# Driverless underride tug for cart transport

**Who needs it**
Assembly plants and warehouses that push parts carts by hand. They want a low, tape-guided vehicle that drives under a parked cart, couples to it, tows it and lets it go unattended.

**Volume**
- 300 a year

**Carts it must fit**
- Up to 500 kg, carried on the cart's own castors
- 430 mm clear between the castors, centred on the tape
- Cart frame 340 mm above the floor
- Catch on the centre line, 120 mm wide, with its lower edge 300 mm above the floor; it takes an upright 30 mm pin and needs 20 mm of engagement
- A catch that is slightly out of place must not be damaged, nor the cart lifted

**Vehicle limits**
- Length up to 1,550 mm
- Mass up to 130 kg

**Performance**
- At least 250 N of pull on a dry, level floor
- At least 40 m/min
- Follows existing magnetic tape with curves down to 500 mm radius, and reads the floor tags along it
- From full speed with a full cart, stops within 0.8 m
- Climbs 3° ramps without a cart; loaded routes are level
- 24 V system, running load up to 560 W
- 3 hours of towing between charges

**Use and service**
- Indoors, dry, on ordinary factory concrete with small unevenness
- Forward travel only
- One person can free a dead vehicle and push it away, with no more than 150 N of hand force and without jacking it up
- Batteries come out at the side, with the deck left closed
- Controls and stop button reachable at the front

**Standard**
- ISO 3691-4, driverless industrial trucks

# The design

**What the 500 mm curve decides**

I measure y back from the bumper face and z up from the floor. The tightest tape fixes the layout. If a steered drive unit follows the tape and fixed wheels trail behind it, the steering angle in a steady curve is asin(wheelbase / radius). A drive under the nose would stand some 930 mm ahead of the rear axle, and no angle solves that for a 500 mm radius. I put the drive at y 786 and the rear wheels at y 1284. The wheelbase is 498 mm and the angle asin(498/500) = 85°, so the unit needs 90° each way.

The rest falls into bays: controls and electrics in front, the tow pin at y 499, the drive, then the batteries just ahead of the rear wheels. Two castors carry the front.

One driven wheel with a steering motor would work, but it takes two kinds of motor. Two wheels 250 mm apart steer by their speed difference, so the swivel needs no motor. At level the unit sweeps a radius of about 165 mm, inside walls at 172 mm.

**Grip without lifting the body**

To start a cart I want 250 N at the pin. Rolling drag at 1.5 % of 626 kg is only 92 N; the rest is for castors that stand crosswise. At a friction of 0.6 the drive must press on the floor with over 420 N, also in small hollows. A rigid mount would lose contact in the first hollow.

So the swivel hangs between two arms hinged 186 mm ahead of it, and two springs press it down. Each gives 108 N at 269 mm from the hinge: 2 × 108 × 269/186 = 312 N. With about 218 N of the unit's own weight that makes 530 N, and 0.6 × 530 = 318 N of grip. Arms and ties lie level, so pulling and braking don't change the wheel load. At full grip the ties carry 318 × 174/68 = 814 N and the arms 1,130 N, which 4 mm cheeks and 16 mm pins take easily: the ties' pin bends most, at 407 N × 61 mm, or some 63 MPa against a yield of 340.

At the foot of a 3° ramp the floor lies 584 × 498/1082 × 0.052 = 14 mm below the drive. The unit can sink 16 mm. The box also rocks 2.9° each way, so both wheels stay down.

**Drive**

Grip asks for 318 × 0.075/2 = 12 N m at each wheel. A 200 W brushless motor of 0.64 N m, through a 20:1 gearhead and a 16 to 24 tooth chain, gives 0.64 × 30 × 0.8 = 15 N m. At 3000 rpm the 150 mm wheel turns at 100 rpm, or 47 m/min. Motor, gearhead and brake are 138 mm long, so they lie across a box 144 mm wide inside, one ahead of the axle and one behind.

The wheels are turned C45 hubs with moulded TPU tyres, on sealed 6004 bearings. The swivel turns on a sealed 6012, because its bore leaves a 40 mm hole through the spindle. Five cables pass there. They twist 90° over 550 mm, or 164° a metre, and the motor cables are rated for 180.

**Raising the wheels**

A worm gearmotor turns an eccentric of 28 mm throw under the frame's tail and lifts the wheels 15 mm. It needs 10 N m at most and has 12. For a dead vehicle a second eccentric stands under the same tail, turned by a 10 mm hexagon key through the left wall: 100 N on a 100 mm lever.

**A pin that may miss**

A motor that pushes the pin up could lift the cart or bend the catch when it misses. I let two springs raise it, with about 20 N each at the top, and a crank press it down. A pin that misses just rests under the cart. Lowered, the springs pull about 50 N each; over 25 mm that is some 2.6 N m against the gearmotor's 6.

The pin is hardened 30 mm shafting in two bronze bushes 72 mm apart. With 400 N at z 315 the upper one bears 400 × 135/72 = 750 N, or 1.3 MPa. Raised, the pin reaches 326 mm; lowered, 276 mm, which is 4 mm below the collar's top.

**Batteries as ballast**

Two 12 V, 40 Ah lead blocks weigh 26 kg. A lithium pack would be lighter, but only the four support wheels hold the body upright, since the drive rocks. Without ballast they would carry 590 N and resist at least 73 N m. In the tightest curve the drive slides once the side force on the pin reaches 318 × 498/785 = 202 N, which heels the body with 64 N m. With 18 kg less, the 73 N m would fall to about 49 and the vehicle could tip. Even 73 is too little: at a friction of 0.7 the heel grows to 64 × 0.7/0.6 = 75 N m. So a 12 kg steel bar hangs under the rear floor, between wheels that stand 145 mm from the centre line. Its 118 N add 118 × 0.145 = 17 N m, which makes 90. At a friction of 0.8 the heel would reach 64 × 0.8/0.6 = 85 N m, so the first vehicle must be pulled sideways at the pin to see that it stays down.

The blocks ride in a drawer that leaves to the left and unplugs itself. A pawl halts it after 190 mm; to take it right out, a trolley goes under it.

**Sheet, bar and bought parts**

At 300 a year I won't tie the body to press tools. Walls, floors, bulkheads and covers are S235 sheet, mostly 3 and 4 mm, laser cut, bent where needed and powder coated; all but the covers are welded together. Brackets near the tape and tag sensors are aluminium. Pins, shafts and housings are turned, cranks and the pin block milled. The ballast is 212 mm of 120 × 60 flat bar, sawn off and tapped. Castors, gearmotors, switchgear and sensors are bought.

**Stopping and wiring**

Emergency stop, bumper and the obstacle sensor's innermost field drop a safety relay. It opens two contactors in series and cuts the brakes' supply, so they close without software. Battery cores run along the walls, and signals mostly on the left, through grommets in the bulkheads.

**Assembly and service**

The frame is welded and coated first. Castors, the ballast, the complete drive unit and the pin module go in from below; four M8 screws hold the drive, and four more the ballast. Nose controls and the electrical plate follow, then the drawer and covers. A screwed hatch gives access to the swivel and its cables.

**Check against the brief**

- Width: met for driving straight under. The charge socket reaches 191 mm from the centre line, against 215. How far the body can turn under a towed cart depends on where the castors stand along it; to be tested with the carts.
- Height: met, under 340 mm. Apart from the raised pin, at 326 mm, the rear post bolts are highest, at 306 mm.
- Catch: met, with 23 mm of full-diameter engagement. The rear stop rail passes only 5 mm under it, so carts must be picked up and left on level floor. Floor unevenness comes off these 5 mm and the 3 mm of spare engagement, and must be worked out.
- Length: met, 1,385 of 1,550 mm.
- Mass: within the limit by estimate only; to be weighed with scanner and hand release in. I began with 100 kg; with the ballast the pieces add up to about 126 kg, which leaves 4 kg for the safety scanner and the pin's hand release.
- Pull: met on a straight, 318 N less some 11 N of own drag. Missed in the 500 mm curve, where only 202 N is left at the pin. I expect a full cart to need about 160 N there; to be tested. Stiffer springs could give 250 N, but would heel the body with 250 × 0.315 = 79 N m and take 250 × 785/498/0.6 − 530 = 127 N off the support wheels, more than the ballast adds, so I ask the buyer whether 202 N will do in such curves.
- Speed: met, 47 m/min against 40.
- Curves: met by geometry with the swivel's axis on the tape, 85° needed of the 90° there. But the sensor runs 140 mm ahead: centred on the tape, it draws the axis in to √(500² − 140²) = 480 mm, less than the wheelbase. How the controller holds it 19 mm outside has to be settled before release; reading tape and tags is to be tested.
- Misplaced catch: met. The springs press the pin against it with some 75 N at most.
- Controls at the front: met. The stop button lies about 130 mm behind the bumper face.
- Stopping: met by calculation on a straight. With the ballast in, the wheels slide 0.47 m after 0.13 s of delay, 0.57 m in all; to be tested. Full speed isn't shown for the 500 mm curve, where the pin runs 785/498 = 1.6 times as fast as the drive and brakes with only 202 N; a lower speed for it must be calculated and set.
- Ramp: met empty, 83 N needed with the ballast in, of some 237 N at the foot, where the springs slacken. A full cart would need about 413 N, so it can't go up. Kinks much over 3° must be eased.
- Running load: not shown. Drives 500 W, brakes 14 W, sensors and signals 16 W; 30 W remain for board, coils and the safety scanner's extra draw, which must be added up.
- Three hours: to be tested. 72 W at the wheels means about 150 W from the battery, and 70 % of 960 Wh lasts 4.5 h.
- Dead vehicle: met without a cart, 100 N on the key and 1,240 × 0.015 = 19 N to push, or some 63 N with the castors crosswise. The pin has no hand release, so a coupled cart comes along. A full one takes about 90 N on a straight, but may need up to 250 N if its castors stand crosswise; to be tested. That misses the 150 N, so the pin must get a hand release, within reach under a cart, that draws it down against the springs' 100 N and holds it.
- Side battery access: met. The left wall's opening ends 28 mm below the deck's top, and the drawer at its pawl heels the body with 64 N m at most of the 90.
- ISO 3691-4: not shown. The infrared obstacle sensor has no stated safety performance level, and the bumper's thin rubber only serves at creep speed. Routes shared with people need an assessment, and a safety laser scanner of performance level d must replace the sensor. Its room in the nose and its fields have to be worked out.

The model that follows still lacks the pin's hand release and the safety scanner. I won't release it until both are in, steering and speed for the 500 mm curve are settled, and the buyer has accepted 202 N there.

design.py (build123d, millimetres) builds the pieces and their assembly, and ends with product, the parts list, where each made piece names the folder of its shop programs. Its other words: bodies: what moves as one, the first standing still; joins: how the copies of a body hold; joints: a tree, each at 0 in the pose drawn; stops: copies that meet at the end of a range; loops: pins that close a linkage; couples: gears, screws, belts and cables; followers: pushed along until they touch; rolls: how it runs on the floor; springs: their two ends; cables: drawn only; order: each copy with the way it comes from, and how far; show: about six seconds of the product at work; along: threaded on before the wire is fixed; pushed: stays until it is moved on; carries: the load of its use; yearly: how many are made in a year; spec: the ratings, loads, sizes and flows of such a product; drives: what moves each axis; tools: tool points with their payload. Part 1 of 4:

FILE: design.py
"""Underride tunnel AGV: a tape-guided tug with one swivelling drive unit and one tow pin.

x runs across, y from the bumper face to the rear, z up from the floor. Left and right are as seen facing the nose.
"""

from math import asin, atan2, cos, degrees, hypot, pi, radians, sin, tan

from build123d import *


# ---------------------------------------------------------------- shop standards
light_t, wall_t, heavy_t = 2, 3, 4  # sheet thicknesses; every bend has an inside radius of one thickness
pitch = {3: 0.5, 4: 0.7, 5: 0.8, 6: 1, 8: 1.25, 10: 1.5, 12: 1, 22: 1}
clearance = {3: 3.4, 4: 4.5, 5: 5.5, 6: 6.6, 8: 9, 10: 11}
countersink = {4: (4.8, 9), 5: (5.8, 11.2)}  # hole and mouth for ISO 10642 heads
clinch = {4: 5.4, 5: 6.4, 6: 8.7}  # holes for self-clinching nuts
weld_nut_hole, standoff_d = {8: 10.5, 10: 12.5}, 4.2  # DIN 929; self-clinching M3 standoff
lead_in = 0.5
edge_break = 0.3  # taken off the cut edges that a hand meets, where a piece is too long for the tumbler


def grid(xs, ys):
    return [(x, y) for x in xs for y in ys]


def corners(x, y):
    return grid((-x, x), (-y, y))


def bolt_circle(d):
    return corners(d / 2 * cos(pi / 4), d / 2 * cos(pi / 4))


# ---------------------------------------------------------------- body
length, width, deck_z = 1385, 350, 280
half = width / 2
inner = half - wall_t
frame_z = deck_z - wall_t
rail_z = frame_z - wall_t
flange_x = 139
skirt_z, skirt_ys, chin_z = 25, (240, 340), 82  # the castors swing under the raised skirt
nose_y, nose_angle, nose_length = 205, 17.5, 123
cheek_y = 92
shelf_y, shelf_z, shelf_end = 25, 140, 130
panel_y, panel_top, panel_gap = 102, 239.5, 1
panel_screw_x, panel_screw_zs, panel_tab = 163, (160, 222), (18, 82)
panel_screws = grid((-panel_screw_x, panel_screw_x), panel_screw_zs)
seams, seam_gap = (417, 1050), 1.5
tab_x, tab_width, tab_drop = 93, 45, 18
front_cover_screws = grid((-160, 160), [270])
rail_ys, rail_width, rail_screw_x, flange_screw_x = (1092, 1243), 30, -94, 148
rear_cover_screws = grid((rail_screw_x, flange_screw_x), rail_ys)
cover_lip, cover_lip_end = 5, 1285  # the rear cover stands proud of the right wall, and is lifted there
bulkhead_ys, bulkhead_foot = (424, 570, 985), 30  # front faces
grommet_x, grommet_z, grommet_d, grommet_bore = 120, 234, 64, 58
clamp_x, clamp_z = 132, 190
motor_cable_d, motor_lanes = 11, grid((112, 124), [237])  # x, z through the grommets
guide_lane, brake_lanes, supply_lanes = (-118, 238), grid([-113], (236, 240)), grid([143.5], (237, 243.5))
core_d, core_x, core_stud_z, core_stud_ys = 6, 163, 222, (625, 770, 915)  # beside the drive, the battery and charge cores are clamped to the walls
core_floor, floor_stud_xs, floor_stud_y = (185, 112), (90, -60), 170  # y, z where the battery's plus crosses the front floor
saddle_t, saddle_width, stud_length = 3, 10, 8
post_x, post_y, post_d, post_h = 155, 1365, 40, 18
stop_rail_d, stop_rail_socket = 12, 8
latch_y, notch = 1030, (32, 42)
keeper_screw = (-154, latch_y)
socket_at, socket_d, socket_screws = (850, 236), 30, (-20, 20)  # y, z on the left wall
socket_out, socket_in = 16, 11
lead_at, lead_hole_d = (215, 195), 10  # y, z where the bumper's lead enters the left wall

# ---------------------------------------------------------------- nose
row = -76  # down the slope from the deck's edge
meter_x, meter_cutout, meter_screws = -124, (32, 24), (-22, 22)
estop_at, button_hole, button_depth, estop_depth = (-52, -81), 22.5, 34, 24
display_x, display_bezel, display_cutout, screen = 84, (138, 72), (128, 62), (102, 44)
breaker_at, breaker_cutout = (-138, 182), (22, 44)  # x, z on the switch panel
button_xs, button_zs = (-101, -51), (206, 170)
sounder_at, sounder_cutout, sounder_lamp = (102, 185), (68, 68), (27, 26)
scanner_x, scanner_z, scanner_y, scanner_size = 10, 163, 54, (84, 45)
scanner_screws = grid((-25, 25), [68])
scanner_bracket_screws = grid((-25, 25), [149])
scanner_leads = [(scanner_x - 7, 188), (scanner_x + 7, 188), (scanner_x, 175)]  # x, z: to the safety relay, to the board's inputs, and from its field selection
column_at, column_screw, column_stud = (142, 50), (20, -7), 10
column_access = 30  # in the floor, for the socket that tightens the column's nut
bumper_z, bumper_h, carrier_depth, bumper_half, cap_width = 104, 50, 15, 178, 21
bumper_screws = grid((-152, -35, 35, 152), [90])  # x, z, in the open under the floor
bumper_lead = (-161, 17)

# ---------------------------------------------------------------- support wheels
# They carry 710 N of the 1240 N, and hold the body upright with 97 N m, or 90 with both castors trailing inward.
# The drive's whole grip, square to the body, heels it through the pin with 64 N m at most, and so does the battery drawer, pulled against its pawl.
castor_x, castor_y, castor_h, castor_d, castor_trail, castor_width = 132, 175, 100, 75, 27, 32
castor_holes = corners(29, 29)
rear_x, rear_y, rear_h, rear_d, rear_width, rear_floor_y = 145, 1284, 128, 100, 25, 1232
rear_plate, rear_holes = (25, 46), corners(18, 38)
ballast, ballast_y, ballast_screws, ballast_thread = (212, 120, 60), 1300, corners(96, 30), 14  # 12 kg between the rear wheels; 17 of the N m above are its own
reader_y, reader_z, reader_bracket_screws, reader_screws = 370, 57, grid((-62, 62), [0]), grid((-30, 30), [0])

# ---------------------------------------------------------------- drive unit, about the swivel axis under the hatch
drive_y = 786
hatch = (200, 236)
hatch_screws = grid((-90, 90), (-98, 0, 98))
middle_cover_screws = corners(113, 95)
wheel_d, wheel_width, track, tread = 150, 40, 250, 8
axle_z = wheel_d / 2
box_x, box_y, box_top, box_foot = 76, 126, 128, 23
box_end, box_end_foot = 129, 90  # the end flanges stop 30 above the guide sensor
motor_y, motor_z, motor_frame, motor_bolts, motor_pilot = -75, 70, 90, corners(36.75, 36.75), 40
chain_slacken, chain_take_up = 1.5, 4.5  # takes up 2.6 % of stretch
gearhead_length, motor_length, brake_length, gear_ratio = 45, 57, 36, 20
chain_pitch, roller_d, chain_links, motor_teeth, wheel_teeth = 9.525, 6.35, 36, 16, 24  # ISO 606 06B-1
sprocket_x, sprocket_t, sprocket_pilot, sprocket_screws = 91, 5.3, 40, bolt_circle(50)
hub_x, hub_d, boss_d, hub_bore = track / 2 - wheel_width / 2, wheel_d - 2 * tread, 62, 36
rim_groove, rim_flute, rim_flutes = (8, 2), (12, 1.5), 12  # they key the tyre: width and depth, cutter and depth, count
dish = (28, 62, 31)  # inner radius, outer radius, depth
web_hole_d, web_holes = 11, [(46 * cos(radians(a)), 46 * sin(radians(a))) for a in range(10, 360, 60)]  # the chain guard's screws pass through them, and no finger
wheel_bearing, bearing_x, spacer_length = (20, 42, 12), 108, 8  # 6004-2RS
circlip_x = bearing_x + 2 * wheel_bearing[2] + spacer_length
axle_d, axle_play, axle_half, axle_flat = 25, 0.05, 144, 9
keeper_size, keeper_screws = (44, 22), grid((-13, 13), [13])
guard_x, guard_z, guard_ys, guard_lips, guard_screws = 101, 21, (-124, 49), (105, 100), [(-16, 32), (30, 40)]
lid_x, lid_screws = 50, grid([58], (-95, -40))
guide_size, guide_y, guide_z, guide_step = (150, 17, 30), -148, 30, 84
guide_bracket_screws, guide_screws, guide_lead_x = grid((-40, 40), [100]), grid((-55, 55), [45]), -50
rock_z, rock_range, lug_y, lug_t, lug_r = 145, 2.9, 40, 10, 15
pivot_d, pivot_play, bush_d, bush_press, bush_flange = 16, 0.12, 20, 0.07, (26, 2)  # a pressed bush closes by 0.06, which leaves 0.06 of play
clip_groove, clip_play = (12, 1.35), 0.8  # DIN 6799 12
small_bush, trunnion_d, trunnion_lengths, trunnion_thread = (12, 16, 10, 22, 1.5), 11.96, (16, 12), 16  # bore, seat, length, flange; on ISO 7379 12 f9, M10
swivel_bearing, swivel_z = (60, 95, 18), 167  # 6012-2RS
spindle_foot, spindle_top, spindle_head, spindle_shoulder, spindle_bore, spindle_flat = 130, 197, (80, 158), 69, 40, 38
cable_hole, cable_bore = 36, 31  # a clamp on the drive box under the spindle's bore, and a grommet over it
motor_cores, brake_cores, guide_core = grid([5], (-6, 6)), grid([-6], (-7, 7)), (-9, 0)  # x, y in the spindle
gland_screws, gland_flange, gland_h, gland_squeeze = [(24, -20), (-24, 20)], 3, 12, 0.4
loop_z, loop_top, loop_play, loop_stud = 219, 244, 3, (-112, 245)  # the swivel's cables pass under the ties' pin in loose guides; y, z of their studs
motor_loops, brake_loops, guide_loop = grid((102, 114), [loop_z]), grid((-103, -107), [loop_z]), (-112, loop_z)
lift_lane, lift_switch_lanes = (122, 263), grid([-122], (261.5, 265))  # over the ties' pin
housing_d, housing_flat, housing_lip, housing_bore, housing_screws = 134, 66, 4, 86, bolt_circle(114)
arm_screws, arm_width, arm_length = bolt_circle(50), 22, 57
buffer_d, buffer_x, stop_d, stop_h, stop_spigot, swivel_range = 20, 50, 12, 18, 8, 90
web_z, unit_front, unit_rear = swivel_z + swivel_bearing[2], -208, 195
# The swivel hangs on trunnions between two swing arms, and two ties keep it upright. Arms and ties lie level, so neither pull nor braking changes the load on the wheels.
pivot_y, pivot_z, tube_d, tube_bore, tube_half = -186, 174, 28, 18, 127.5
swing_x, swing_zs, swing_end, swing_boss = housing_flat + 2, (172, 200), 108, 22
mast_x, mast_ys, tie_ys, tie_z, tie_eye, tie_waist = 64, (-62, -2), (-150, -40), 242, 15, 16
tie_x = mast_x + small_bush[4] + 0.25
tail_x, tail_y, tail_z, tail_end = 53.5, 107, 230, 168
top_x, wing_x, wing_z, wing_length = 134, 170, 204, 60
wing_bolt_x, wing_bolt_ys, ledge_size = 157, (-100, 92), (30, 8)
spring_seats, seat_flange, seat_spigot = grid((-42, 42), [83]), (36, 2), (27, 10)
drive_spring = {"wire": 3, "outer": 34, "active_coils": 12, "free_length": 127, "fitted_length": 80, "ends": "closed"}  # 2.3 N/mm, 108 N each
# With its own weight the unit bears on the floor with 530 N. At a friction of 0.6 it pulls, brakes and reverses with 318 N.
# With 1.5 % of rolling drag, 626 kg slide 0.47 m from 47 m/min. Sensor, relay and brakes take 0.13 s before that: 0.57 m in all, inside a stop field of 0.8 m.
# The front castors carry 245 N at rest and 150 N at full pull. Either lift needs 10 N m at most.
lift_y, lift_z, lift_x, lift_throw, lift_range = 150, 220, 82, 28, (-4.85, 4.75)  # the wheels sink 16, enough for the foot of a 3 degree ramp; either eccentric raises them 15
lift_top = 175  # the eccentrics' dead centre under the tilted tail
lift_t, lift_bracket_screws = 5, grid([108], (140, 180))
release_range, release_ys, release_hole = lift_top + 10, (124, 182), 18  # the hand lift rests on a stop past it
release_key, release_head, release_groove = (10, 10), 18, (9, 1.15)  # socket for an ISO 2936 key, head, DIN 6799 9
top_windows = (((-80, 80), (-178, 40)), ((-68, 68), (132, 178)))
lift_switches = [(lift_y + 13, lift_z - lift_throw - 1), (lift_y + 11, lift_z + lift_throw + 1)]  # y, z of their faces, 3 mm behind the eccentric's tip at each end

# ---------------------------------------------------------------- worm gearmotors, cranks and limit switches of pin and lift
worm_box, worm_bolts, worm_pilot, worm_shaft = (64, 46), corners(14, 23), 24, 12
crank_gap, crank_t, crank_hub, crank_tip, key_width, keyway_to = 15, 12, 17, 10, 4, 7.8  # DIN 6885 4 x 4
follower_d, follower_width, follower_head, follower_stud, follower_thread = 19, 11, 12, 20, 10  # CF8 / KR19: 32 overall, nutted behind the crank
switch_size, switch_screws, switch_setting, switch_spacer = (12, 30), (17.5, 25.5), 3, 10

# ---------------------------------------------------------------- tow pin, about its axis
pin_y, pin_d, pin_top, pin_length, pin_stroke, pin_chamfer = 499, 30, 326, 200, 50, 3
pin_overrun, pin_neck = 1.5, (28, 9)  # slot left under the crank's dead centre; the set screw's groove
collar_d, collar_t, collar_recess, wiper, wiper_squeeze = 80, 13, 2, (42, 6), 0.7
bridge_screws, bridge_width, bridge_z = corners(32, 50), 120, deck_z - collar_t
pin_frame_t, pin_frame_x, pin_frame_y, pin_leg_y = 5, 57, 62, 38
pin_frame_foot, pin_tie_z, pin_tie_y = 33, 39, 10
bushing_screws, pin_guide, pin_bush = bolt_circle(60), (45, 92, 74, 8), (36, 20)  # body, length, flange, its thickness; ISO 4379 30 x 36 x 20
block_xs, block_y, block_t = (-30, 26), 32, 20  # it passes crank and shaft 4 mm clear
block_z = pin_top - pin_length + block_t / 2
crank_z = block_z + block_t / 2 + follower_d / 2 - pin_stroke / 2
guide_ys, shoulder_d = (-24, 24), 8
anchor_zs, anchor_d, anchor_sleeve, pin_spring_x, pin_wire = (243, 231, 219), 5, (8, 22), -41, 1.8
hook_zs = (block_z - (shoulder_d + pin_wire) / 2, anchor_zs[0] + (anchor_sleeve[0] + pin_wire) / 2)
pin_spring = {"wire": pin_wire, "outer": 20, "active_coils": 28, "free_length": 85, "fitted_length": round(hook_zs[1] - hook_zs[0], 1), "ends": "hooks"}  # 20 to 52 N each, 910 MPa at most in the hooks
crank_switch_z = crank_z + pin_stroke / 2 + crank_tip + 1
flag_reach = 7.5

# ---------------------------------------------------------------- batteries
# The drawer unplugs itself as it leaves. A pawl halts it under the guides' lips; with a trolley under it, a thumb on the pawl lets it out altogether.
battery, battery_x, battery_y, battery_floor_z = (165, 197, 170), 86.5, 1110, 48
terminal_x, terminal_y, lug_turn = 55, 80, 25
tray_gusset, tray_taper = (70, 150), (30, 6)
tray_half, tray_side, tray_flange, opening_half, opening_top = 104.5, 30, 117, 118, 252
lip_y, lip_gap, lip_start = 106.5, 1.5, -132
glide_y, glide_size = 88, (340, 25, 1)
door_half, door_zs, drawer_travel = 128, (36, 262), 190
handle_z, handle_screws, latch_zs = 150, (-38, 38), (212, 236)
bail_d, bail_axis, bail_reach, bail_half = 8, 7, 45, 60  # swung out, it leaves 112 x 46 for the fingers
hook_pivot, keeper_bar, hook_range = (6, 281), (-170, -166, 281.8), 60  # out from the door, z; x from, x to, top
strap_arms, cross_x, cross_arm, fuse_y, fuse_screws = ((30, 104), (218, 26)), 94, (30, 216), 76, (-26, 26)
fuse_ear, plug_sink = 4.5, 4.5  # so that their screws stop short of the battery
plug_y, plug_size, plug_nose, plug_axis, plug_screws = -88, (36, 44, 21), (16, 20, 12), 15, (-12, 12)
# The socket floats 4 mm each way on four rubber mounts: 2 for the batteries' height, 2 for the welded frame. Flare and nose gather 5.5.
dock_body, dock_block, dock_flare, dock_screws = (30, 22), (12, 48, 26), 3, corners(19, 8)
dock_mount, dock_pad = (10, 15), (58, 28, 8)
pawl_at, pawl_y, pawl_catch, pawl_range = (42, 13), 21, 5, 13.9  # x, and z over the strap

# ---------------------------------------------------------------- electrical plate, about its middle
plate_y, plate_size, spacer_h = 306, (270, 176), 12
plate_z = castor_h + wall_t + spacer_h + light_t
plate_screws = corners(129, 82)
din_at, din_length, din_screws = (-42, 48), 150, (-68, 68)
relay_x, logic_fuse_x, terminals_x, contactor_xs = -100, -85.5, -62, (-23, 13.5)
driver_xs, driver_screws = (55, 100), (-68, 68)
board_at, board_size, board_t, board_post = (-47, -38), (150, 84), 1.6, 8
board_holes = corners(70, 37)
socket_pitch, socket_row = 14.5, 34
front_sockets = ["red", "green", "selector", "white", "scanner", "display", "sounder", "column", "brakes"]
rear_sockets = ["pin up", "pin down", "lift down", "lift up", "crank top", "guide", "reader", "safety", "left driver"]
sockets = {name: ((i - 4) * socket_pitch, y) for names, y in ((front_sockets, -socket_row), (rear_sockets, socket_row)) for i, name in enumerate(names)}
sockets |= {"supply": (-65, 0), "right driver": (65, 20), "pin motor": (65, 0), "lift motor": (65, -20), "fields": (-65, -17)}
# Each pin-out has a plug of its own series or pole count, so a lead fits only where its pins mean the same.
plug_series = {  # maker, amperes; rows, pitch, first row off the middle; length beyond the outer pins, depth, height, height with its plug
    "XH": ("JST", 3, 1, 2.5, 0.5, 4.9, 5.75, 7, 10), "PH": ("JST", 2, 1, 2, 0.55, 3.9, 4.5, 6, 8), "XA": ("JST", 3, 1, 2.5, 0, 5, 6.4, 7.6, 10),
    "VH": ("JST", 10, 1, 3.96, 0.55, 3.9, 8.5, 9.4, 16.5), "Micro-Fit": ("Molex", 5, 2, 3, 1.2, 6.65, 7.4, 9.9, 17.6)}
supply_pin_hole = 1.7  # JST VH
plugs = {  # piece: series, poles, and the sockets that are of this kind
    "Board socket": ("XH", 4, ["display", "guide", "reader", "left driver", "right driver"]),
    "Board socket XH3": ("XH", 3, ["green", "selector", "white", "pin up", "pin down", "lift down", "lift up", "crank top"]),
    "Board socket XH2": ("XH", 2, ["sounder", "column"]),
    "Board socket PH3": ("PH", 3, ["fields"]),
    "Board socket PH4": ("PH", 4, ["red"]),
    "Board socket PH5": ("PH", 5, ["scanner"]),
    "Board socket XA2": ("XA", 2, ["pin motor", "lift motor"]),
    "Board socket XA4": ("XA", 4, ["brakes"]),
    "Board socket VH2": ("VH", 2, ["supply"]),
    "Board socket MF4": ("Micro-Fit", 4, ["safety"]),
}
plug_of = {name: piece for piece, (*_, names) in plugs.items() for name in names}


# ================================================================ shared features
def folded(points, t):
    """The section of a sheet t thick. The points run along one face, and the metal lies to their left."""
    path = [Vector(*p) for p in points]
    lefts = [Vector(0, 0, 1).cross((b - a).normalized()) for a, b in zip(path, path[1:])]
    mitres = [lefts[0], *((a + b) / (1 + a.dot(b)) for a, b in zip(lefts, lefts[1:])), lefts[-1]]
    other = [p + m * t for p, m in zip(path, mitres)]
    with BuildSketch() as section:
        Polygon(*path, *other[::-1], align=None)
        for k, (a, b) in enumerate(zip(lefts, lefts[1:]), 1):
            outside, inside = (path[k], other[k]) if a.cross(b).Z > 0 else (other[k], path[k])
            fillet(section.vertices().sort_by_distance(inside)[0], t)
            fillet(section.vertices().sort_by_distance(outside)[0], 2 * t)
    return section.sketch


def across(y):
    """The x-z plane at y; it looks forward."""
    return Plane.XZ.offset(-y)


def along(x):
    """The y-z plane at x; it looks to the right."""
    return Plane.YZ.offset(x)


def level(z):
    return Plane.XY.offset(z)


def outline(points, radius=0):
    with BuildSketch() as face:
        Polygon(*points, align=None)
        if face.face().normal_at().Z < 0:
            Polygon(*points[::-1], align=None, mode=Mode.REPLACE)
        if radius:
            fillet(face.vertices(), radius)
    return face.sketch


def span(us, vs, radius=0):
    """A rectangle between two values each way."""
    (u0, u1), (v0, v1) = sorted(us), sorted(vs)
    return outline([(u0, v0), (u1, v0), (u1, v1), (u0, v1)], radius)


def holes(points, d, plane=Plane.XY, depth=length):
    with Locations(*[plane.location * Pos(*p) for p in points]):
        Hole(d / 2, depth)


def sunk_holes(points, size, plane):
    hole, mouth = countersink[size]
    with Locations(*[plane.location * Pos(*p) for p in points]):
        CounterSinkHole(hole / 2, mouth / 2, depth=2 * heavy_t, counter_sink_angle=90)


def drill_point(d):
    return d / 2 / tan(radians(59))


def blind_threads(points, size, depth, plane):
    """Tapped to that depth, and drilled two pitches deeper."""
    core, bottom = (size - pitch[size]) / 2, depth + 2 * pitch[size]
    section = outline([(0, 0), (0, -bottom - drill_point(2 * core)), (core, -bottom), (core, -depth), (size / 2, -depth), (size / 2, 0)])
    for p in points:
        place = plane.location * Pos(*p)
        revolve(place * (Plane.XZ * section), Axis.Z.located(place), mode=Mode.SUBTRACT)


def spun(profile):
    """The half section of a round piece, from (radius, z) points."""
    return Plane.XZ * outline(profile)


def sleeve_profile(bore, d, long, edge=lead_in):
    r, big = bore / 2, d / 2
    return [(r + edge, 0), (big - edge, 0), (big, edge), (big, long - edge), (big - edge, long), (r + edge, long), (r, long - edge), (r, edge)]


def clipped_pin_profile(grip):
    """A pivot pin about its middle, with an E-clip groove just outside each end of its grip."""
    r, groove, start = (pivot_d - pivot_play) / 2, clip_groove[0] / 2, grip / 2 + clip_play
    end = start + clip_groove[1] + 3.5
    upper = [(r, start), (groove, start), (groove, start + clip_groove[1]), (r, start + clip_groove[1]), (r, end - 1), (r - 1, end), (0, end)]
    return [(x, -z) for x, z in upper[::-1]] + upper


UP = (Align.CENTER, Align.CENTER, Align.MIN)
DOWN = (Align.CENTER, Align.CENTER, Align.MAX)


# ================================================================ welded frame
deck_screws = front_cover_screws + rear_cover_screws + [keeper_screw]
crest_y = nose_y + wall_t * tan(radians(nose_angle / 2))
wall_fold_y, wall_fold_z = crest_y + 2 * wall_t, frame_z - 2 * wall_t
wall_outline = [(shelf_y, chin_z), (skirt_ys[0], chin_z), (skirt_ys[1], skirt_z), (length, skirt_z), (length, wall_fold_z), (wall_fold_y, wall_fold_z), (wall_fold_y, wall_fold_z - 2),
                (crest_y + 2, wall_fold_z - 2), (crest_y + 2, frame_z), (crest_y, frame_z), (cheek_y, frame_z - (crest_y - cheek_y) * tan(radians(nose_angle))), (cheek_y, shelf_z), (shelf_y, shelf_z)]
opening = (battery_y - opening_half, battery_y + opening_half), (battery_floor_z - 0.5, opening_top)


def side_wall(side):
    """A side wall with its top flange; side is -1 on the left and 1 on the right."""
    section = [(half, wall_fold_z - wall_t), (half, frame_z), (flange_x, frame_z)]
    with BuildPart() as wall:
        extrude(along(side * inner) * outline(wall_outline), wall_t, dir=(side, 0, 0))
        extrude(across(wall_fold_y) * folded([(side * x, z) for x, z in section][::side], wall_t), length - wall_fold_y, dir=(0, 1, 0))
        holes([(side * post_x, post_y)], weld_nut_hole[10], level(frame_z), wall_t)
        holes([(x, y) for x, y in deck_screws if side * x > flange_x], clinch[4], level(frame_z), wall_t)
        if side < 0:
            extrude(along(-half) * span(*opening, 2), wall_t, dir=(1, 0, 0), mode=Mode.SUBTRACT)
            holes([socket_at], socket_d + 0.5, along(-half), wall_t)
            holes([(socket_at[0] + y, socket_at[1]) for y in socket_screws], 3, along(-half), wall_t)
            holes([lead_at], lead_hole_d, along(-half), wall_t)
            holes([(drive_y + lift_y, lift_z)], release_hole, along(-half), wall_t)
    return wall.part


def make_left_wall():
    return side_wall(-1)


def make_right_wall():
    return side_wall(1)


def cross_wall_outline(foot):
    """Fits between the side walls, clear of their bends."""
    return outline([(-inner, foot), (inner, foot), (inner, rail_z - 4), (inner - 4, rail_z), (4 - inner, rail_z), (-inner, rail_z - 4)])


bulkhead_arch = (-flange_x, flange_x), (0, castor_h - 10), 20


def make_bulkhead():
    with BuildPart() as bulkhead:
        with BuildSketch():
            add(cross_wall_outline(bulkhead_foot))
            add(span(*bulkhead_arch), mode=Mode.SUBTRACT)
            add(span((-flange_x + 20, flange_x - 20), (castor_h + 22, grommet_z - 40), 20), mode=Mode.SUBTRACT)
        extrude(amount=heavy_t)
        holes(grid((-grommet_x, grommet_x), [grommet_z]), grommet_d)
        holes(grid((-clamp_x, clamp_x), [clamp_z]), 4)
    return bulkhead.part


def make_rear_wall():
    with BuildPart() as wall:
        extrude(cross_wall_outline(skirt_z), light_t)
    return wall.part


def make_nose_panel():
    with BuildPart() as panel:
        with BuildSketch():
            add(span((-half, half), (-nose_length, 0), 1))
            with Locations((meter_x, row)):
                RectangleRounded(meter_cutout[0] + 0.4, meter_cutout[1] + 0.4, 1, mode=Mode.SUBTRACT)
            with Locations((display_x, row)):
                RectangleRounded(display_cutout[0] + 0.4, display_cutout[1] + 0.4, 1, mode=Mode.SUBTRACT)
        extrude(amount=-wall_t)
        holes([estop_at], button_hole)
        holes([(meter_x + x, row) for x in meter_screws], 3)
    return panel.part


def make_shelf():
    with BuildPart() as shelf:
        extrude(Plane.YZ * folded([(shelf_end, shelf_z), (shelf_y, shelf_z), (shelf_y, chin_z)], wall_t), inner, both=True)
        holes(bumper_screws, clearance[5], across(shelf_y), wall_t)
        holes([column_at], 12.5, level(shelf_z), wall_t)
        holes([(column_at[0] + column_screw[0], column_at[1] + column_screw[1])], 3, level(shelf_z), wall_t)
    return shelf.part


castor_screws = [(side * castor_x + x, castor_y + y) for side in (-1, 1) for x, y in castor_holes]
rear_wheel_screws = [(side * rear_x + x, rear_y + y) for side in (-1, 1) for x, y in rear_holes]
plate_feet = [(x, plate_y + y) for x, y in plate_screws]
reader_feet = [(x, reader_y + y) for x, y in reader_bracket_screws]
reader_lead = (-152, reader_y)


def make_front_floor():
    with BuildPart() as floor:
        extrude(span((-inner, inner), (shelf_y + wall_t, bulkhead_ys[0])), wall_t)
        holes(castor_screws, clinch[6])
        holes(plate_feet + reader_feet, clinch[5])
        holes([reader_lead], lead_hole_d)
        holes([column_at], column_access)
    return floor.part


def make_rear_floor():
    with BuildPart() as floor:
        extrude(Plane.YZ * folded([(rear_floor_y, 30), (rear_floor_y, 0), (length - light_t, 0)], wall_t), inner, both=True)
        extrude(span((-85, 85), (rear_floor_y + 24, length - 24), 15), wall_t, mode=Mode.SUBTRACT)
        holes(rear_wheel_screws, clinch[6])
        holes([(x, ballast_y + y) for x, y in ballast_screws], clearance[8])
    return floor.part


battery_floor_window = (-150, 150), (-72, 72), 15


def make_battery_floor():
    """Its sides guide the tray's flanges, in line with the wall's opening, and its lips hold them down."""
    guide, foot, top = opening_half + light_t, -glide_size[2] - light_t, tray_side + lip_gap + light_t
    with BuildPart() as floor:
        extrude(Plane.YZ * folded([(-lip_y, top), (-guide, top), (-guide, foot), (guide, foot), (guide, top), (lip_y, top)], light_t), inner, both=True)
        extrude(Plane.XZ * span((-half, lip_start), (top - 2 * light_t, 2 * top)), guide, both=True, mode=Mode.SUBTRACT)
        extrude(span(*battery_floor_window), foot, mode=Mode.SUBTRACT)
    return floor.part


dock_x, dock_z = cross_x + plug_size[0] / 2 + 0.5, wall_t + battery[2] + heavy_t + plug_axis
dock_length = inner - dock_pad[2] - dock_mount[1] - dock_x


def make_socket_ledge():
    """It lies flat on the right wall, and is welded at its two ends."""
    with BuildPart() as ledge:
        Box(*dock_pad, align=UP)
        holes(dock_screws, 4)
    return ledge.part


def make_panel_tab():
    middle = sum(panel_screw_zs) / 2
    with BuildPart() as tab:
        extrude(span((-panel_tab[0] / 2, panel_tab[0] / 2), (middle - panel_tab[1] / 2, middle + panel_tab[1] / 2)), -wall_t)
        holes(grid([0], panel_screw_zs), 4)
    return tab.part


def make_seam_rail():
    with BuildPart() as rail:
        with BuildSketch():
            Rectangle(2 * flange_x, 38)
            with Locations(*grid((-tab_x, tab_x), [-wall_t])):
                RectangleRounded(tab_width + 3, 2 * wall_t + 2, 1, mode=Mode.SUBTRACT)
        extrude(amount=wall_t)
    return rail.part


def make_deck_rail():
    with BuildPart() as rail:
        Box(2 * flange_x, rail_width, wall_t, align=UP)
        holes([(rail_screw_x, 0)], clinch[4])
    return rail.part


def make_pin_bridge():
    with BuildPart() as bridge:
        extrude(span((-bridge_width / 2, bridge_width / 2), (bulkhead_ys[0] + heavy_t - pin_y, bulkhead_ys[1] - pin_y)), heavy_t)
        holes([(0, 0)], collar_d + 0.5)
        holes(bridge_screws, clearance[8])
    return bridge.part


def make_drive_ledge():
    with BuildPart() as ledge:
        extrude(span((-ledge_size[0] / 2, ledge_size[0] / 2), (-wing_length / 2, wing_length / 2)), ledge_size[1])
        holes([(0, 0)], 8)
    return ledge.part


# ================================================================ covers and fittings
def make_front_cover():
    """Two tabs at its rear edge drop into the seam rail."""
    edge = seams[0] - seam_gap / 2
    with BuildPart() as cover:
        with BuildSketch():
            add(span((-half, half), (nose_y + seam_gap, edge), 1))
            for x in (-tab_x, tab_x):
                add(span((x - tab_width / 2 - wall_t, x + tab_width / 2 + wall_t), (edge - 2.5 * wall_t, edge)), mode=Mode.SUBTRACT)
        extrude(amount=wall_t)
        for x in (-tab_x, tab_x):
            extrude(along(x) * folded([(edge, wall_t - tab_drop), (edge, wall_t), (edge - 4 * wall_t, wall_t)], wall_t), tab_width / 2, both=True)
        sunk_holes(front_cover_screws, 4, level(wall_t))
    return cover.part


def make_middle_cover():
    rear = seams[1] - seam_gap / 2
    with BuildPart() as cover:
        with BuildSketch():
            add(span((-half, half), (seams[0] + seam_gap / 2, rear), 1))
            add(span((-width, notch[0] - half), (rear - notch[1], length), 3), mode=Mode.SUBTRACT)
            with Locations((0, drive_y)):
                RectangleRounded(hatch[0] + 2 * seam_gap, hatch[1] + 2 * seam_gap, 4, mode=Mode.SUBTRACT)
        extrude(amount=wall_t)
        holes([(0, pin_y)], collar_d + 2)
        holes([(x, pin_y + y) for x, y in bridge_screws], 17)
        sunk_holes([(x, drive_y + y) for x, y in middle_cover_screws], 4, level(wall_t))
    return cover.part


def make_rear_cover():
    front = seams[1] + seam_gap / 2
    with BuildPart() as cover:
        extrude(outline([
            (-half, front), (half + cover_lip, front), (half + cover_lip, cover_lip_end), (half, cover_lip_end), (half, length), (-half, length)], 1), wall_t)
        holes(grid((-post_x, post_x), [post_y]), clearance[10])
        sunk_holes(rear_cover_screws, 4, level(wall_t))
    return cover.part


def make_hatch():
    with BuildPart() as cover:
        with BuildSketch():
            RectangleRounded(*hatch, 3)
        extrude(amount=wall_t)
        sunk_holes(hatch_screws, 4, level(wall_t))
    return cover.part


post_profile = sleeve_profile(clearance[10], post_d, post_h, 1)


def make_rear_post():
    r, mouth = stop_rail_d / 2 + 0.1, post_d / 2
    bottom = mouth - stop_rail_socket
    with BuildPart() as post:
        revolve(spun(post_profile))
        socket = level(post_h / 2) * outline([(bottom - drill_point(2 * r), 0), (mouth, 0), (mouth, r), (bottom, r)])
        revolve(socket, Axis((0, 0, post_h / 2), (1, 0, 0)), mode=Mode.SUBTRACT)
    return post.part


stop_rail_length = 2 * (post_x - post_d / 2 + stop_rail_socket)


def make_stop_rail():
    with BuildPart() as rail:
        Cylinder(stop_rail_d / 2, stop_rail_length)
    return rail.part


def make_switch_panel():
    """Screwed from the front on to two tabs, clear of the walls."""
    edge = inner - panel_gap
    face = across(panel_y)
    with BuildPart() as panel:
        extrude(face * span((-edge, edge), (shelf_z + panel_gap, panel_top), 1), -light_t)
        with BuildSketch(face):
            for at, (w, h) in ((breaker_at, breaker_cutout), (sounder_at, sounder_cutout)):
                with Locations(at):
                    RectangleRounded(w + 0.4, h + 0.4, 1)
        extrude(amount=-light_t, mode=Mode.SUBTRACT)
        holes(grid(button_xs, button_zs), button_hole, face, light_t)
        holes(scanner_leads, lead_hole_d, face, light_t)
        holes([(scanner_x + x, z) for x, z in scanner_bracket_screws], clinch[4], face, light_t)
        holes(panel_screws, clearance[5], face, light_t)
    return panel.part


def make_scanner_bracket():
    """Its slots aim the obstacle sensor."""
    with BuildPart() as bracket:
        extrude(Plane.YZ * folded([(panel_y, shelf_z + 2), (panel_y, scanner_z), (scanner_y + 4, scanner_z)], light_t), 36, both=True)
        holes(scanner_bracket_screws, clearance[4], across(panel_y), light_t)
        with BuildSketch(level(scanner_z)):
            with Locations(*scanner_screws):
                SlotCenterToCenter(4, clearance[4], rotation=90)
        extrude(amount=-light_t, mode=Mode.SUBTRACT)
    return bracket.part


def make_bumper_carrier():
    low, high, lip = bumper_z - bumper_h / 2, bumper_z + bumper_h / 2, shelf_y - carrier_depth
    with BuildPart() as carrier:
        extrude(Plane.YZ * folded([(lip, low), (shelf_y, low), (shelf_y, high), (lip, high)], light_t), half, both=True)
        holes(bumper_screws, clearance[5], across(shelf_y), light_t)
        holes([bumper_lead], 6, level(high), light_t)
    return carrier.part


def make_ballast():
    """Sawn from flat bar. It hangs under the rear floor, with its top at z = 0."""
    with BuildPart() as bar:
        Box(*ballast, align=DOWN)
        blind_threads(ballast_screws, 8, ballast_thread, Plane.XY)
    return bar.part


# ================================================================ battery drawer and electrical plate
tray_end, tray_fold_z, tray_flange_start = inner - 1, tray_side - 2 * wall_t, tray_gusset[0] - half + 5
gusset_outline = [(-half, tray_fold_z), (tray_gusset[0] - half, tray_fold_z), (12 - half, tray_gusset[1]), (-half, tray_gusset[1])]
tray_windows = [((x - 62, x + 62), (-72, 72), 15) for x in (-battery_x, battery_x)]


def make_battery_tray():
    """Its sides rise to brace the door behind the handle. Their flanges run under the guides' lips, and taper to find them."""
    end, flange_z = tray_end, tray_side - wall_t
    hat = [(-tray_flange, flange_z), (-tray_half, flange_z), (-tray_half, 0), (tray_half, 0), (tray_half, flange_z), (tray_flange, flange_z)]
    with BuildPart() as tray:
        extrude(along(-half) * folded(hat, wall_t), end + half, dir=(1, 0, 0))
        extrude(level(tray_fold_z) * span((-half, tray_flange_start), (-tray_flange, tray_flange)), tray_side, mode=Mode.SUBTRACT)
        gusset = outline(gusset_outline)
        for side in (-1, 1):
            extrude(across(side * tray_half) * gusset, wall_t, dir=(0, -side, 0))
            extrude(outline([(end - tray_taper[0], side * tray_flange), (end, side * (tray_flange - tray_taper[1])), (end, side * tray_flange)]), tray_side, mode=Mode.SUBTRACT)
        for window in tray_windows:
            extrude(span(*window), wall_t, mode=Mode.SUBTRACT)
        holes(grid([0], handle_screws), 6)
    return tray.part


handle_holes = grid(handle_screws, [handle_z])
latch_holes = grid([latch_y - battery_y], latch_zs)


def make_battery_door():
    with BuildPart() as door:
        extrude(span((-door_half, door_half), door_zs, 6), light_t)
        holes(handle_holes, clinch[6])
        holes(latch_holes, clinch[4])
    return door.part


fuse_holes, plug_holes = grid([cross_x], [fuse_y + y for y in fuse_screws]), grid([cross_x], [plug_y + y for y in plug_screws])


def make_battery_strap():
    """Two rods draw it down on both batteries. Its cross arm carries plug and fuse, and its tab the pawl."""
    with BuildPart() as strap:
        with BuildSketch():
            for arm in strap_arms:
                Rectangle(*arm)
            with Locations((cross_x, 0)):
                Rectangle(*cross_arm)
            fillet(vertices(), 5)
        extrude(amount=heavy_t)
        extrude(along(pawl_at[0]) * folded([(0, 0), (pawl_y, 0), (pawl_y, heavy_t + pawl_at[1] + 8)], heavy_t), 10, both=True)
        holes([(pawl_at[0], heavy_t + pawl_at[1])], 5, across(pawl_y), heavy_t)
        holes(grid([0], handle_screws), clearance[6])
        holes(fuse_holes + plug_holes, 4)
    return strap.part


def make_drawer_pawl():
    """About its pivot. Its heavy tail lies on the strap and keeps its nose up; the wall's edge presses the ramp down on the way in."""
    nose_x = drawer_travel - inner - pawl_at[0]
    nose_z = opening_top + pawl_catch - (battery_floor_z + wall_t + battery[2] + heavy_t + pawl_at[1])
    thumb, foot = nose_x - 30, -pawl_at[1]
    with BuildPart() as pawl:
        extrude(outline([(thumb, 2), (nose_x, 2), (-8, -8), (10, -8), (28, foot), (76, foot), (76, foot + 7), (28, 5), (8, 8), (nose_x + 3, nose_z), (nose_x, nose_z), (nose_x, 9), (thumb, 9)]), heavy_t)
        holes([(0, 0)], 6.3)
    return pawl.part


plate_m4 = [(din_at[0] + x, din_at[1]) for x in din_screws] + grid(driver_xs, driver_screws)
plate_m3 = [(board_at[0] + x, board_at[1] + y) for x, y in board_holes]


def make_electrical_plate():
    with BuildPart() as plate:
        with BuildSketch():
            RectangleRounded(*plate_size, 4)
        extrude(amount=-light_t)
        holes(plate_screws, clearance[5])
        holes(plate_m4, clearance[4])
        holes(plate_m3, standoff_d)
    return plate.part


def socket_pins(name):
    """Where the pins in the first row of that socket lie on the board."""
    series, poles, _ = plugs[plug_of[name]]
    (rows, step, off), (x, y) = plug_series[series][2:5], sockets[name]
    count = poles // rows
    return [(x + (k - (count - 1) / 2) * step, y + off) for k in range(count)]


def make_controller_board():
    with BuildPart() as board:
        Box(*board_size, board_t, align=UP)
        holes(board_holes, 3.2)
        holes(socket_pins("supply"), supply_pin_hole)
    return board.part


def make_reader_bracket():
    """Aluminium, so that no steel lies near the tag reader."""
    foot, leg, top = 72, 48, castor_h - light_t
    with BuildPart() as bracket:
        extrude(Plane.XZ * folded([(-foot, top), (-leg, top), (-leg, reader_z), (leg, reader_z), (leg, top), (foot, top)], light_t), 25, both=True)
        holes(reader_bracket_screws, clearance[5], level(castor_h), light_t)
        holes(reader_screws, clearance[4], level(reader_z), light_t)
    return bracket.part


# ================================================================ drive unit
def make_top_plate():
    """A hat that hangs under the ledges by four wings; its cheeks reach down to the pivot in front of them."""
    cheek_end, cheek_foot = wing_bolt_ys[0] - wing_length / 2 - 1.5 * heavy_t, pivot_z - 18
    lobe_y, relief_z = wing_bolt_ys[1] + wing_length / 2 + 1.5 * heavy_t, wing_z + 2 * heavy_t
    with BuildPart() as plate:
        extrude(across(unit_front) * folded([(top_x, relief_z), (top_x, frame_z), (-top_x, frame_z), (-top_x, relief_z)], heavy_t), unit_rear - unit_front, dir=(0, 1, 0))
        for side in (-1, 1):
            wing = [(side * wing_x, wing_z), (side * top_x, wing_z), (side * top_x, relief_z)]
            for y in wing_bolt_ys:
                extrude(across(y) * folded(wing[::side], heavy_t), wing_length / 2, both=True)
            cheek = outline([(unit_front, relief_z), (unit_front, cheek_foot), (pivot_y + 22, cheek_foot), (cheek_end, wing_z - 15), (cheek_end, relief_z)])
            extrude(along(side * top_x) * cheek, heavy_t, dir=(-side, 0, 0))
        extrude(along(-top_x) * span((lobe_y, 2 * lift_y - lobe_y), (wing_z, relief_z)), heavy_t)
        holes([(pivot_y, pivot_z), (tie_ys[0], tie_z)], pivot_d, Plane.YZ)
        holes([(lift_y, lift_z)], small_bush[1], along(-top_x), heavy_t)
        holes(grid((-wing_bolt_x, wing_bolt_x), wing_bolt_ys), 10)
        for window in top_windows:
            extrude(level(frame_z) * span(*window, 15), -heavy_t, mode=Mode.SUBTRACT)
        holes(hatch_screws + middle_cover_screws, 4)
        sunk_holes(spring_seats + lift_bracket_screws, 5, level(frame_z))
    return plate.part


buffers = grid((-buffer_x, buffer_x), [(arm_width + buffer_d) / 2])


def make_hinged_frame():
    """The cross member between the swing arms. The springs stand on it, and the lifts' rollers pick up its raised tail."""
    web_ys = (housing_d / 2 + 2, tail_y - 2 * heavy_t)
    with BuildPart() as frame:
        extrude(level(web_z) * span((-swing_x, swing_x), web_ys), heavy_t)
        tail = [(web_ys[0], web_z), (tail_y + heavy_t, web_z), (tail_y + heavy_t, tail_z), (tail_end, tail_z)]
        extrude(Plane.YZ * folded(tail, heavy_t), tail_x, both=True)
        sunk_holes([(x, -y) for x, y in spring_seats], 5, Plane((0, 0, web_z), (1, 0, 0), (0, 0, -1)))
    return frame.part


def make_swing_arm():
    """Its lower edge stays above the swivelling wheels."""
    (low, high), boss_z, eye_z = swing_zs, pivot_z - swing_boss, pivot_z - 16
    edge = [(unit_front, boss_z), (pivot_y + swing_boss, boss_z), (pivot_y + 40, low), (-40, low), (-18, eye_z), (18, eye_z), (40, low), (swing_end, low), (swing_end, high - 6), (40, high), (unit_front, high)]
    with BuildPart() as arm:
        extrude(outline(edge, 6), lug_t)
        holes([(pivot_y, pivot_z)], tube_d + 0.4)
        holes([(0, pivot_z)], small_bush[1])
    return arm.part


def make_tie():
    """About its front eye."""
    reach = tie_ys[1] - tie_ys[0]
    with BuildPart() as tie:
        with BuildSketch():
            add(span((0, reach), (-tie_waist / 2, tie_waist / 2)))
            with Locations((0, 0), (reach, 0)):
                Circle(tie_eye)
            fillet([v for v in vertices() if abs(abs(v.Y) - tie_waist / 2) < 0.01], 10)
        extrude(amount=lug_t)
        holes([(0, 0)], bush_d)
        holes([(reach, 0)], small_bush[1])
    return tie.part


def make_swivel_plate():
    """It shuts the bearing in its housing, and carries the swivel's stops. The ties hold its two masts."""
    flat_x, fold_z, rim, (front, rear) = mast_x - 2 * heavy_t, web_z + 2 * heavy_t, 62, mast_ys
    deck = [(flat_x, front), (flat_x, rear + heavy_t), (rim, rear + heavy_t), (rim, 36), (38, 60)]
    with BuildSketch() as mast:
        add(outline([(front, fold_z), (rear, fold_z), (tie_ys[1] + 12, tie_z + 14), (tie_ys[1] - 14, tie_z + 14)]))
        fillet(mast.vertices().group_by(Axis.Y)[-1], 8)
    with BuildPart() as plate:
        extrude(level(web_z) * outline(deck + [(-x, y) for x, y in deck[::-1]]), heavy_t)
        extrude(across(front) * folded([(-mast_x, fold_z), (-mast_x, web_z), (mast_x, web_z), (mast_x, fold_z)], heavy_t), rear - front, dir=(0, 1, 0))
        for side in (-1, 1):
            extrude(along(side * mast_x) * mast.sketch, heavy_t, dir=(-side, 0, 0))
        holes([(tie_ys[1], tie_z)], 10, Plane.YZ)
        holes([(0, 0)], housing_bore)
        holes(housing_screws, clearance[6])
        holes(buffers, stop_spigot)
    return plate.part


stop_profile = [(0, -3), (stop_spigot / 2 - 0.05, -3), (stop_spigot / 2 - 0.05, 0), (stop_d / 2, 0), (stop_d / 2, stop_h - 1), (stop_d / 2 - 1, stop_h), (0, stop_h)]


def make_swivel_stop():
    with BuildPart() as stop:
        revolve(spun(stop_profile))
    return stop.part


tube_end = [(tube_d / 2, tube_half), (bush_d / 2 + lead_in, tube_half), (bush_d / 2, tube_half - lead_in), (bush_d / 2, tube_half - lug_t - 2), (tube_bore / 2, tube_half - lug_t - 2)]
tube_profile = [(r, -z) for r, z in tube_end[::-1]] + tube_end


def make_pivot_tube():
    with BuildPart() as tube:
        revolve(spun(tube_profile))
    return tube.part


pivot_pin_profile = clipped_pin_profile(2 * top_x)


def make_pivot_pin():
    with BuildPart() as pin:
        revolve(spun(pivot_pin_profile))
    return pin.part


bush_r = (bush_d + bush_press) / 2
bush_profile = [(pivot_d / 2 + 0.3, -bush_flange[1]), (bush_flange[0] / 2, -bush_flange[1]), (bush_flange[0] / 2, 0), (bush_r, 0), (bush_r, lug_t - lead_in), (bush_r - lead_in, lug_t),
                (pivot_d / 2 + 0.3, lug_t), (pivot_d / 2, lug_t - 0.3), (pivot_d / 2, 0.3 - bush_flange[1])]


def make_pivot_bush():
    with BuildPart() as bush:
        revolve(spun(bush_profile))
    return bush.part


seat_h = seat_flange[1] + seat_spigot[1]
seat_profile = [(0, 0), (seat_flange[0] / 2, 0), (seat_flange[0] / 2, seat_flange[1]), (seat_spigot[0] / 2, seat_flange[1]), (seat_spigot[0] / 2, seat_h - 2), (seat_spigot[0] / 2 - 2, seat_h), (0, seat_h)]


def make_spring_seat():
    with BuildPart() as seat:
        revolve(spun(seat_profile))
        holes([(0, 0)], 5)
    return seat.part


def coil(spring):
    with BuildPart() as tube:
        Cylinder(spring["outer"] / 2, spring["fitted_length"], align=UP)
        Hole(spring["outer"] / 2 - spring["wire"])
    return tube.part


def make_drive_spring():
    return coil(drive_spring)


housing_h, trunnion_h = housing_lip + swivel_bearing[2], pivot_z - swivel_z + housing_lip
housing_profile = [(housing_bore / 2, 0), (housing_d / 2 - 1, 0), (housing_d / 2, 1), (housing_d / 2, housing_h - lead_in), (housing_d / 2 - lead_in, housing_h), (swivel_bearing[1] / 2 + lead_in, housing_h),
                   (swivel_bearing[1] / 2, housing_h - lead_in), (swivel_bearing[1] / 2, housing_lip), (housing_bore / 2, housing_lip)]

def make_swivel_housing():
    """The trunnions are screwed into its two flats."""
    with BuildPart() as housing:
        revolve(spun(housing_profile))
        for side in (-1, 1):
            extrude(span((side * housing_flat, side * housing_d), (-20, 20)), housing_h, mode=Mode.SUBTRACT)
        holes([(0, trunnion_h)], 10, Plane.YZ)
        holes(housing_screws, 6)
    return housing.part


spindle_groove = (57, 2.15)  # DIN 471 60 x 2
spindle_profile = [(spindle_bore / 2 + 1, spindle_foot), (spindle_head[0] / 2, spindle_foot), (spindle_head[0] / 2, spindle_head[1]), (spindle_shoulder / 2, spindle_head[1]), (spindle_shoulder / 2, swivel_z),
                   (swivel_bearing[0] / 2, swivel_z), (swivel_bearing[0] / 2, web_z), (spindle_groove[0] / 2, web_z), (spindle_groove[0] / 2, web_z + spindle_groove[1]),
                   (swivel_bearing[0] / 2, web_z + spindle_groove[1]), (swivel_bearing[0] / 2, spindle_top - 1), (swivel_bearing[0] / 2 - 1, spindle_top),
                   (spindle_bore / 2 + 1, spindle_top), (spindle_bore / 2, spindle_top - 1), (spindle_bore / 2, spindle_foot + 1)]
arm_thread = 7.5


def make_swivel_spindle():
    """Its bore is left clear for the cables. The rock pins are screwed into its flats, and the rim of its foot stops the rocking."""
    with BuildPart() as spindle:
        revolve(spun(spindle_profile))
        for side in (-1, 1):
            extrude(level(spindle_foot) * span((-20, 20), (side * spindle_flat, side * spindle_head[0])), spindle_head[1] - spindle_foot, mode=Mode.SUBTRACT)
        holes([(0, rock_z)], 10, Plane.XZ)
        blind_threads(arm_screws, 4, arm_thread, level(spindle_top))
    return spindle.part


def make_stop_arm():
    with BuildPart() as arm:
        with BuildSketch():
            Circle(33)
            add(span((-arm_width / 2, arm_width / 2), (-arm_length, 0), 3))
            fillet([v for v in vertices() if abs(hypot(v.X, v.Y) - 33) < 0.01 and v.Y < -1], 6)
        extrude(amount=heavy_t)
        holes([(0, 0)], cable_hole)
        holes(arm_screws, clearance[4])
    return arm.part


box_lead, box_lead_d = (-48, -98), 20
cheek_x, wheel_gap_r = guard_x + 2 * wall_t + 1, wheel_d / 2 + 3  # guard and lid follow the tyre, 3 mm clear
keeper_holes = [(y, axle_z + axle_flat + z) for y, z in keeper_screws]


def make_drive_box():
    """Open below. Each gearhead slides up an open slot, and along its bolt slots to tension the chain."""
    flat_x, flat_y, fold_z = box_x - 2 * heavy_t, box_y - 2 * heavy_t, box_top - 2 * heavy_t
    with BuildPart() as box:
        extrude(Plane.XZ * folded([(box_x, box_foot), (box_x, box_top), (-box_x, box_top), (-box_x, box_foot)], heavy_t), flat_y - 2, both=True)
        extrude(Plane.YZ * folded([(box_end, box_end_foot), (box_end, box_top), (-box_end, box_top), (-box_end, box_end_foot)], heavy_t), flat_x - 2, both=True)
        for side in (-1, 1):
            wall = Plane((side * box_x, 0, 0), (0, side, 0), (side, 0, 0))
            extrude(wall * span((-box_y, box_y), (box_foot, fold_z - 2), 2), -heavy_t)
            with BuildSketch(wall):
                with Locations(*[(motor_y + y + (chain_slacken - chain_take_up) / 2, motor_z + z) for y, z in motor_bolts]):
                    SlotCenterToCenter(chain_slacken + chain_take_up, clearance[8])
                add(span((motor_y - motor_pilot / 2 - chain_take_up - 0.5, motor_y + motor_pilot / 2 + chain_slacken + 0.5), (-50, motor_z + motor_pilot / 2 + 0.5), motor_pilot / 2))
            extrude(amount=-heavy_t, mode=Mode.SUBTRACT)
            holes(keeper_holes + guard_screws, 4, wall, heavy_t)
        holes([(0, axle_z)], axle_d, Plane.YZ)
        holes([(0, 0)], cable_hole)
        holes([box_lead], box_lead_d)
        holes(gland_screws, 4, level(box_top), heavy_t)
        holes([(side * x, side * y) for side in (-1, 1) for x, y in lid_screws], 4, level(box_top), heavy_t)
        holes(guide_bracket_screws, 4, across(-box_end), heavy_t)
    return box.part


def make_rock_lug():
    foot = box_top - rock_z
    with BuildPart() as lug:
        with BuildSketch():
            Circle(lug_r)
            add(outline([(-lug_r - 7, foot), (lug_r + 7, foot), (lug_r + 7, foot + 4), (lug_r, 0), (-lug_r, 0), (-lug_r - 7, foot + 4)]))
        extrude(amount=lug_t)
        holes([(0, 0)], small_bush[1])
    return lug.part


axle_groove = (19, 1.3)  # DIN 471 20 x 1.2
axle_r, journal_r = (axle_d - axle_play) / 2, wheel_bearing[0] / 2
axle_end = [(axle_r, bearing_x - lead_in), (axle_r - lead_in, bearing_x), (journal_r, bearing_x), (journal_r, circlip_x), (axle_groove[0] / 2, circlip_x), (axle_groove[0] / 2, circlip_x + axle_groove[1]),
            (journal_r, circlip_x + axle_groove[1]), (journal_r, axle_half - 1), (journal_r - 1, axle_half), (0, axle_half)]
axle_profile = [(r, -z) for r, z in axle_end[::-1]] + axle_end
axle_slots = {1: heavy_t + 0.4, -1: heavy_t + 2}


def make_axle():
    """It stands still: a keeper plate lies in each slot. The narrow one locates it; the wide one takes up the box's tolerance."""
    with BuildPart() as axle:
        revolve(spun(axle_profile))
        for side, slot in axle_slots.items():
            with Locations((0, axle_flat, side * (box_x + heavy_t / 2))):
                Box(axle_d, axle_d, slot, align=(Align.CENTER, Align.MIN, Align.CENTER), mode=Mode.SUBTRACT)
    return axle.part


def make_axle_keeper():
    with BuildPart() as keeper:
        extrude(span((-keeper_size[0] / 2, keeper_size[0] / 2), (0, keeper_size[1]), 3), heavy_t)
        holes(keeper_screws, clearance[4])
    return keeper.part


hub_groove = (44.5, 1.85)  # DIN 472 42 x 1.75
hub_end, seat_r, boss_x = hub_x + wheel_width, wheel_bearing[1] / 2, sprocket_x + sprocket_t
hub_profile = [(hub_bore / 2, sprocket_x), (sprocket_pilot / 2 - lead_in, sprocket_x), (sprocket_pilot / 2 - 0.03, sprocket_x + lead_in), (sprocket_pilot / 2 - 0.03, boss_x), (boss_d / 2, boss_x), (boss_d / 2, hub_x),
               (hub_d / 2, hub_x), (hub_d / 2, hub_end), (seat_r + 1, hub_end), (seat_r, hub_end - 1), (seat_r, circlip_x + hub_groove[1]), (hub_groove[0] / 2, circlip_x + hub_groove[1]),
               (hub_groove[0] / 2, circlip_x), (seat_r, circlip_x), (seat_r, bearing_x), (hub_bore / 2, bearing_x)]
sprocket_thread = 8
rim_groove_zs, flute_r = ((track - rim_groove[0]) / 2, (track + rim_groove[0]) / 2), (hub_d + rim_flute[0]) / 2 - rim_flute[1]
flutes = [(flute_r * cos(2 * pi * k / rim_flutes), flute_r * sin(2 * pi * k / rim_flutes)) for k in range(rim_flutes)]


def make_wheel_hub():
    """Along z, which is measured from the vehicle's middle."""
    with BuildPart() as hub:
        revolve(spun(hub_profile))
        revolve(Plane.XZ * span(dish[:2], (hub_end - dish[2], hub_end + 5), 2), mode=Mode.SUBTRACT)
        blind_threads(sprocket_screws, 5, sprocket_thread, Plane((0, 0, boss_x), (1, 0, 0), (0, 0, -1)))
        holes(web_holes, web_hole_d)
        revolve(Plane.XZ * span((hub_d / 2 - rim_groove[1], hub_d), rim_groove_zs), mode=Mode.SUBTRACT)
        holes(flutes, rim_flute[0])
    return hub.part


def make_tyre():
    """Polyurethane, moulded on to the hub and parted round its crown. The rim's groove keeps it from walking off, and the flutes take a safety stop's 12 N m at 0.3 MPa."""
    draft, root = 0.35, hub_d / 2 - rim_groove[1] - 1
    with BuildPart() as tyre:
        with BuildSketch(Plane.XZ) as section:
            Polygon((root, hub_x), (wheel_d / 2 - draft, hub_x), (wheel_d / 2, track / 2), (wheel_d / 2 - draft, hub_end), (root, hub_end), align=None)
            fillet(section.vertices().group_by(Axis.X)[1], 3)
        revolve()
        add(make_wheel_hub(), mode=Mode.SUBTRACT)
    return tyre.part


inner_spacer_profile = sleeve_profile(wheel_bearing[0] + 0.2, 25, spacer_length, 0.3)
outer_spacer_profile = sleeve_profile(hub_bore, wheel_bearing[1] - 0.2, spacer_length, 0.3)


def make_inner_spacer():
    with BuildPart() as spacer:
        revolve(spun(inner_spacer_profile))
    return spacer.part


def make_outer_spacer():
    with BuildPart() as spacer:
        revolve(spun(outer_spacer_profile))
    return spacer.part


def make_chain_guard():
    """A trough that goes on from below once the chain is joined and tensioned. Its cheek and the wheel close the outer side."""
    (front, rear), edge = guard_ys, box_x + 2.5 * wall_t
    flange_ys = (guard_screws[0][0] - 10, guard_screws[1][0] + 10)
    cheek_z, cheek_ys = guard_z + 3 * wall_t, (front + 3 * wall_t, -66)
    with BuildPart() as guard:
        extrude(along(edge) * folded([(front, guard_lips[0]), (front, guard_z), (rear, guard_z), (rear, guard_lips[1])], wall_t), guard_x - edge, dir=(1, 0, 0))
        extrude(across(flange_ys[0]) * folded([(box_x, guard_screws[1][1] + 8), (box_x, guard_z), (edge, guard_z)], wall_t), flange_ys[1] - flange_ys[0], dir=(0, 1, 0))
        extrude(across(cheek_ys[0]) * folded([(guard_x - 1, guard_z), (cheek_x, guard_z), (cheek_x, cheek_z)], wall_t), cheek_ys[1] - cheek_ys[0], dir=(0, 1, 0))
        with BuildSketch(along(cheek_x)):
            add(span(cheek_ys, (cheek_z, box_top - 4)))
            with Locations((0, axle_z)):
                Circle(wheel_gap_r, mode=Mode.SUBTRACT)
                Rectangle(2 * wheel_gap_r, wheel_d, align=(Align.CENTER, Align.MIN), mode=Mode.SUBTRACT)
        extrude(amount=-wall_t)
        extrude(level(guard_z) * span((box_x + 1, edge), (motor_y - 25, motor_y + 23)), wall_t)  # a tongue under the gearhead's slot
        holes(guard_screws, clearance[4], along(box_x), wall_t)
    return guard.part


def make_chain_lid():
    """It closes the guard from above, laps the corner between cheek and tyre, and comes off for the spanner that tensions the chain."""
    (front, rear), top, edge = guard_ys, box_top + light_t, box_x + 2.5 * wall_t
    lap_x, lap_ys, lap_z = cheek_x + 1 + light_t, (-92, -62), 104
    with BuildPart() as lid:
        extrude(along(edge) * folded([(rear, guard_lips[1] + 3), (rear, top), (front, top), (front, guard_lips[0] + 3)], light_t), guard_x - edge, dir=(1, 0, 0))
        extrude(level(box_top) * span((lid_x, edge), (front + 3 * light_t, rear - 3 * light_t)), light_t)
        extrude(across(lap_ys[0]) * folded([(lap_x, lap_z), (lap_x, top), (guard_x - 1, top)], light_t), lap_ys[1] - lap_ys[0], dir=(0, 1, 0))
        holes([(0, axle_z)], 2 * wheel_gap_r, along(lap_x), light_t)
        holes(lid_screws, clearance[4])
    return lid.part


guide_lead = (guide_lead_x, guide_y + guide_size[1] / 2)


def make_guide_bracket():
    """Aluminium, so that it doesn't draw the tape's field."""
    with BuildPart() as bracket:
        extrude(Plane.YZ * folded([(guide_y, guide_z - 2), (guide_y, guide_step), (-box_end, guide_step), (-box_end, guide_step + 28)], light_t), guide_screws[1][0] + 9, both=True)
        holes(guide_bracket_screws, clearance[4], across(-box_end), light_t)
        holes(guide_screws, clearance[4], across(guide_y), light_t)
        holes([guide_lead], lead_hole_d, level(guide_step), light_t)
    return bracket.part


lift_motor_holes = [(lift_y + y, lift_z + z) for z, y in worm_bolts]
lift_switch_holes = [(y + s, z) for y, z in lift_switches for s in switch_screws]


def make_lift_bracket():
    face, top, foot = lift_x - lift_t, frame_z - heavy_t, lift_z - 34
    with BuildPart() as bracket:
        extrude(across(lift_y - 24) * folded([(top_x - 12, top), (face, top), (face, foot)], lift_t), unit_rear - lift_y + 24, dir=(0, 1, 0))
        extrude(along(face) * span((lift_y - 32, unit_rear), (foot, lift_z + 34), 3), lift_t)
        holes([(lift_y, lift_z)], worm_pilot + 0.3, Plane.YZ)
        holes(lift_motor_holes, 5, Plane.YZ)
        holes(lift_switch_holes, 3, Plane.YZ)
        holes(lift_bracket_screws, 5, level(top), lift_t)
    return bracket.part
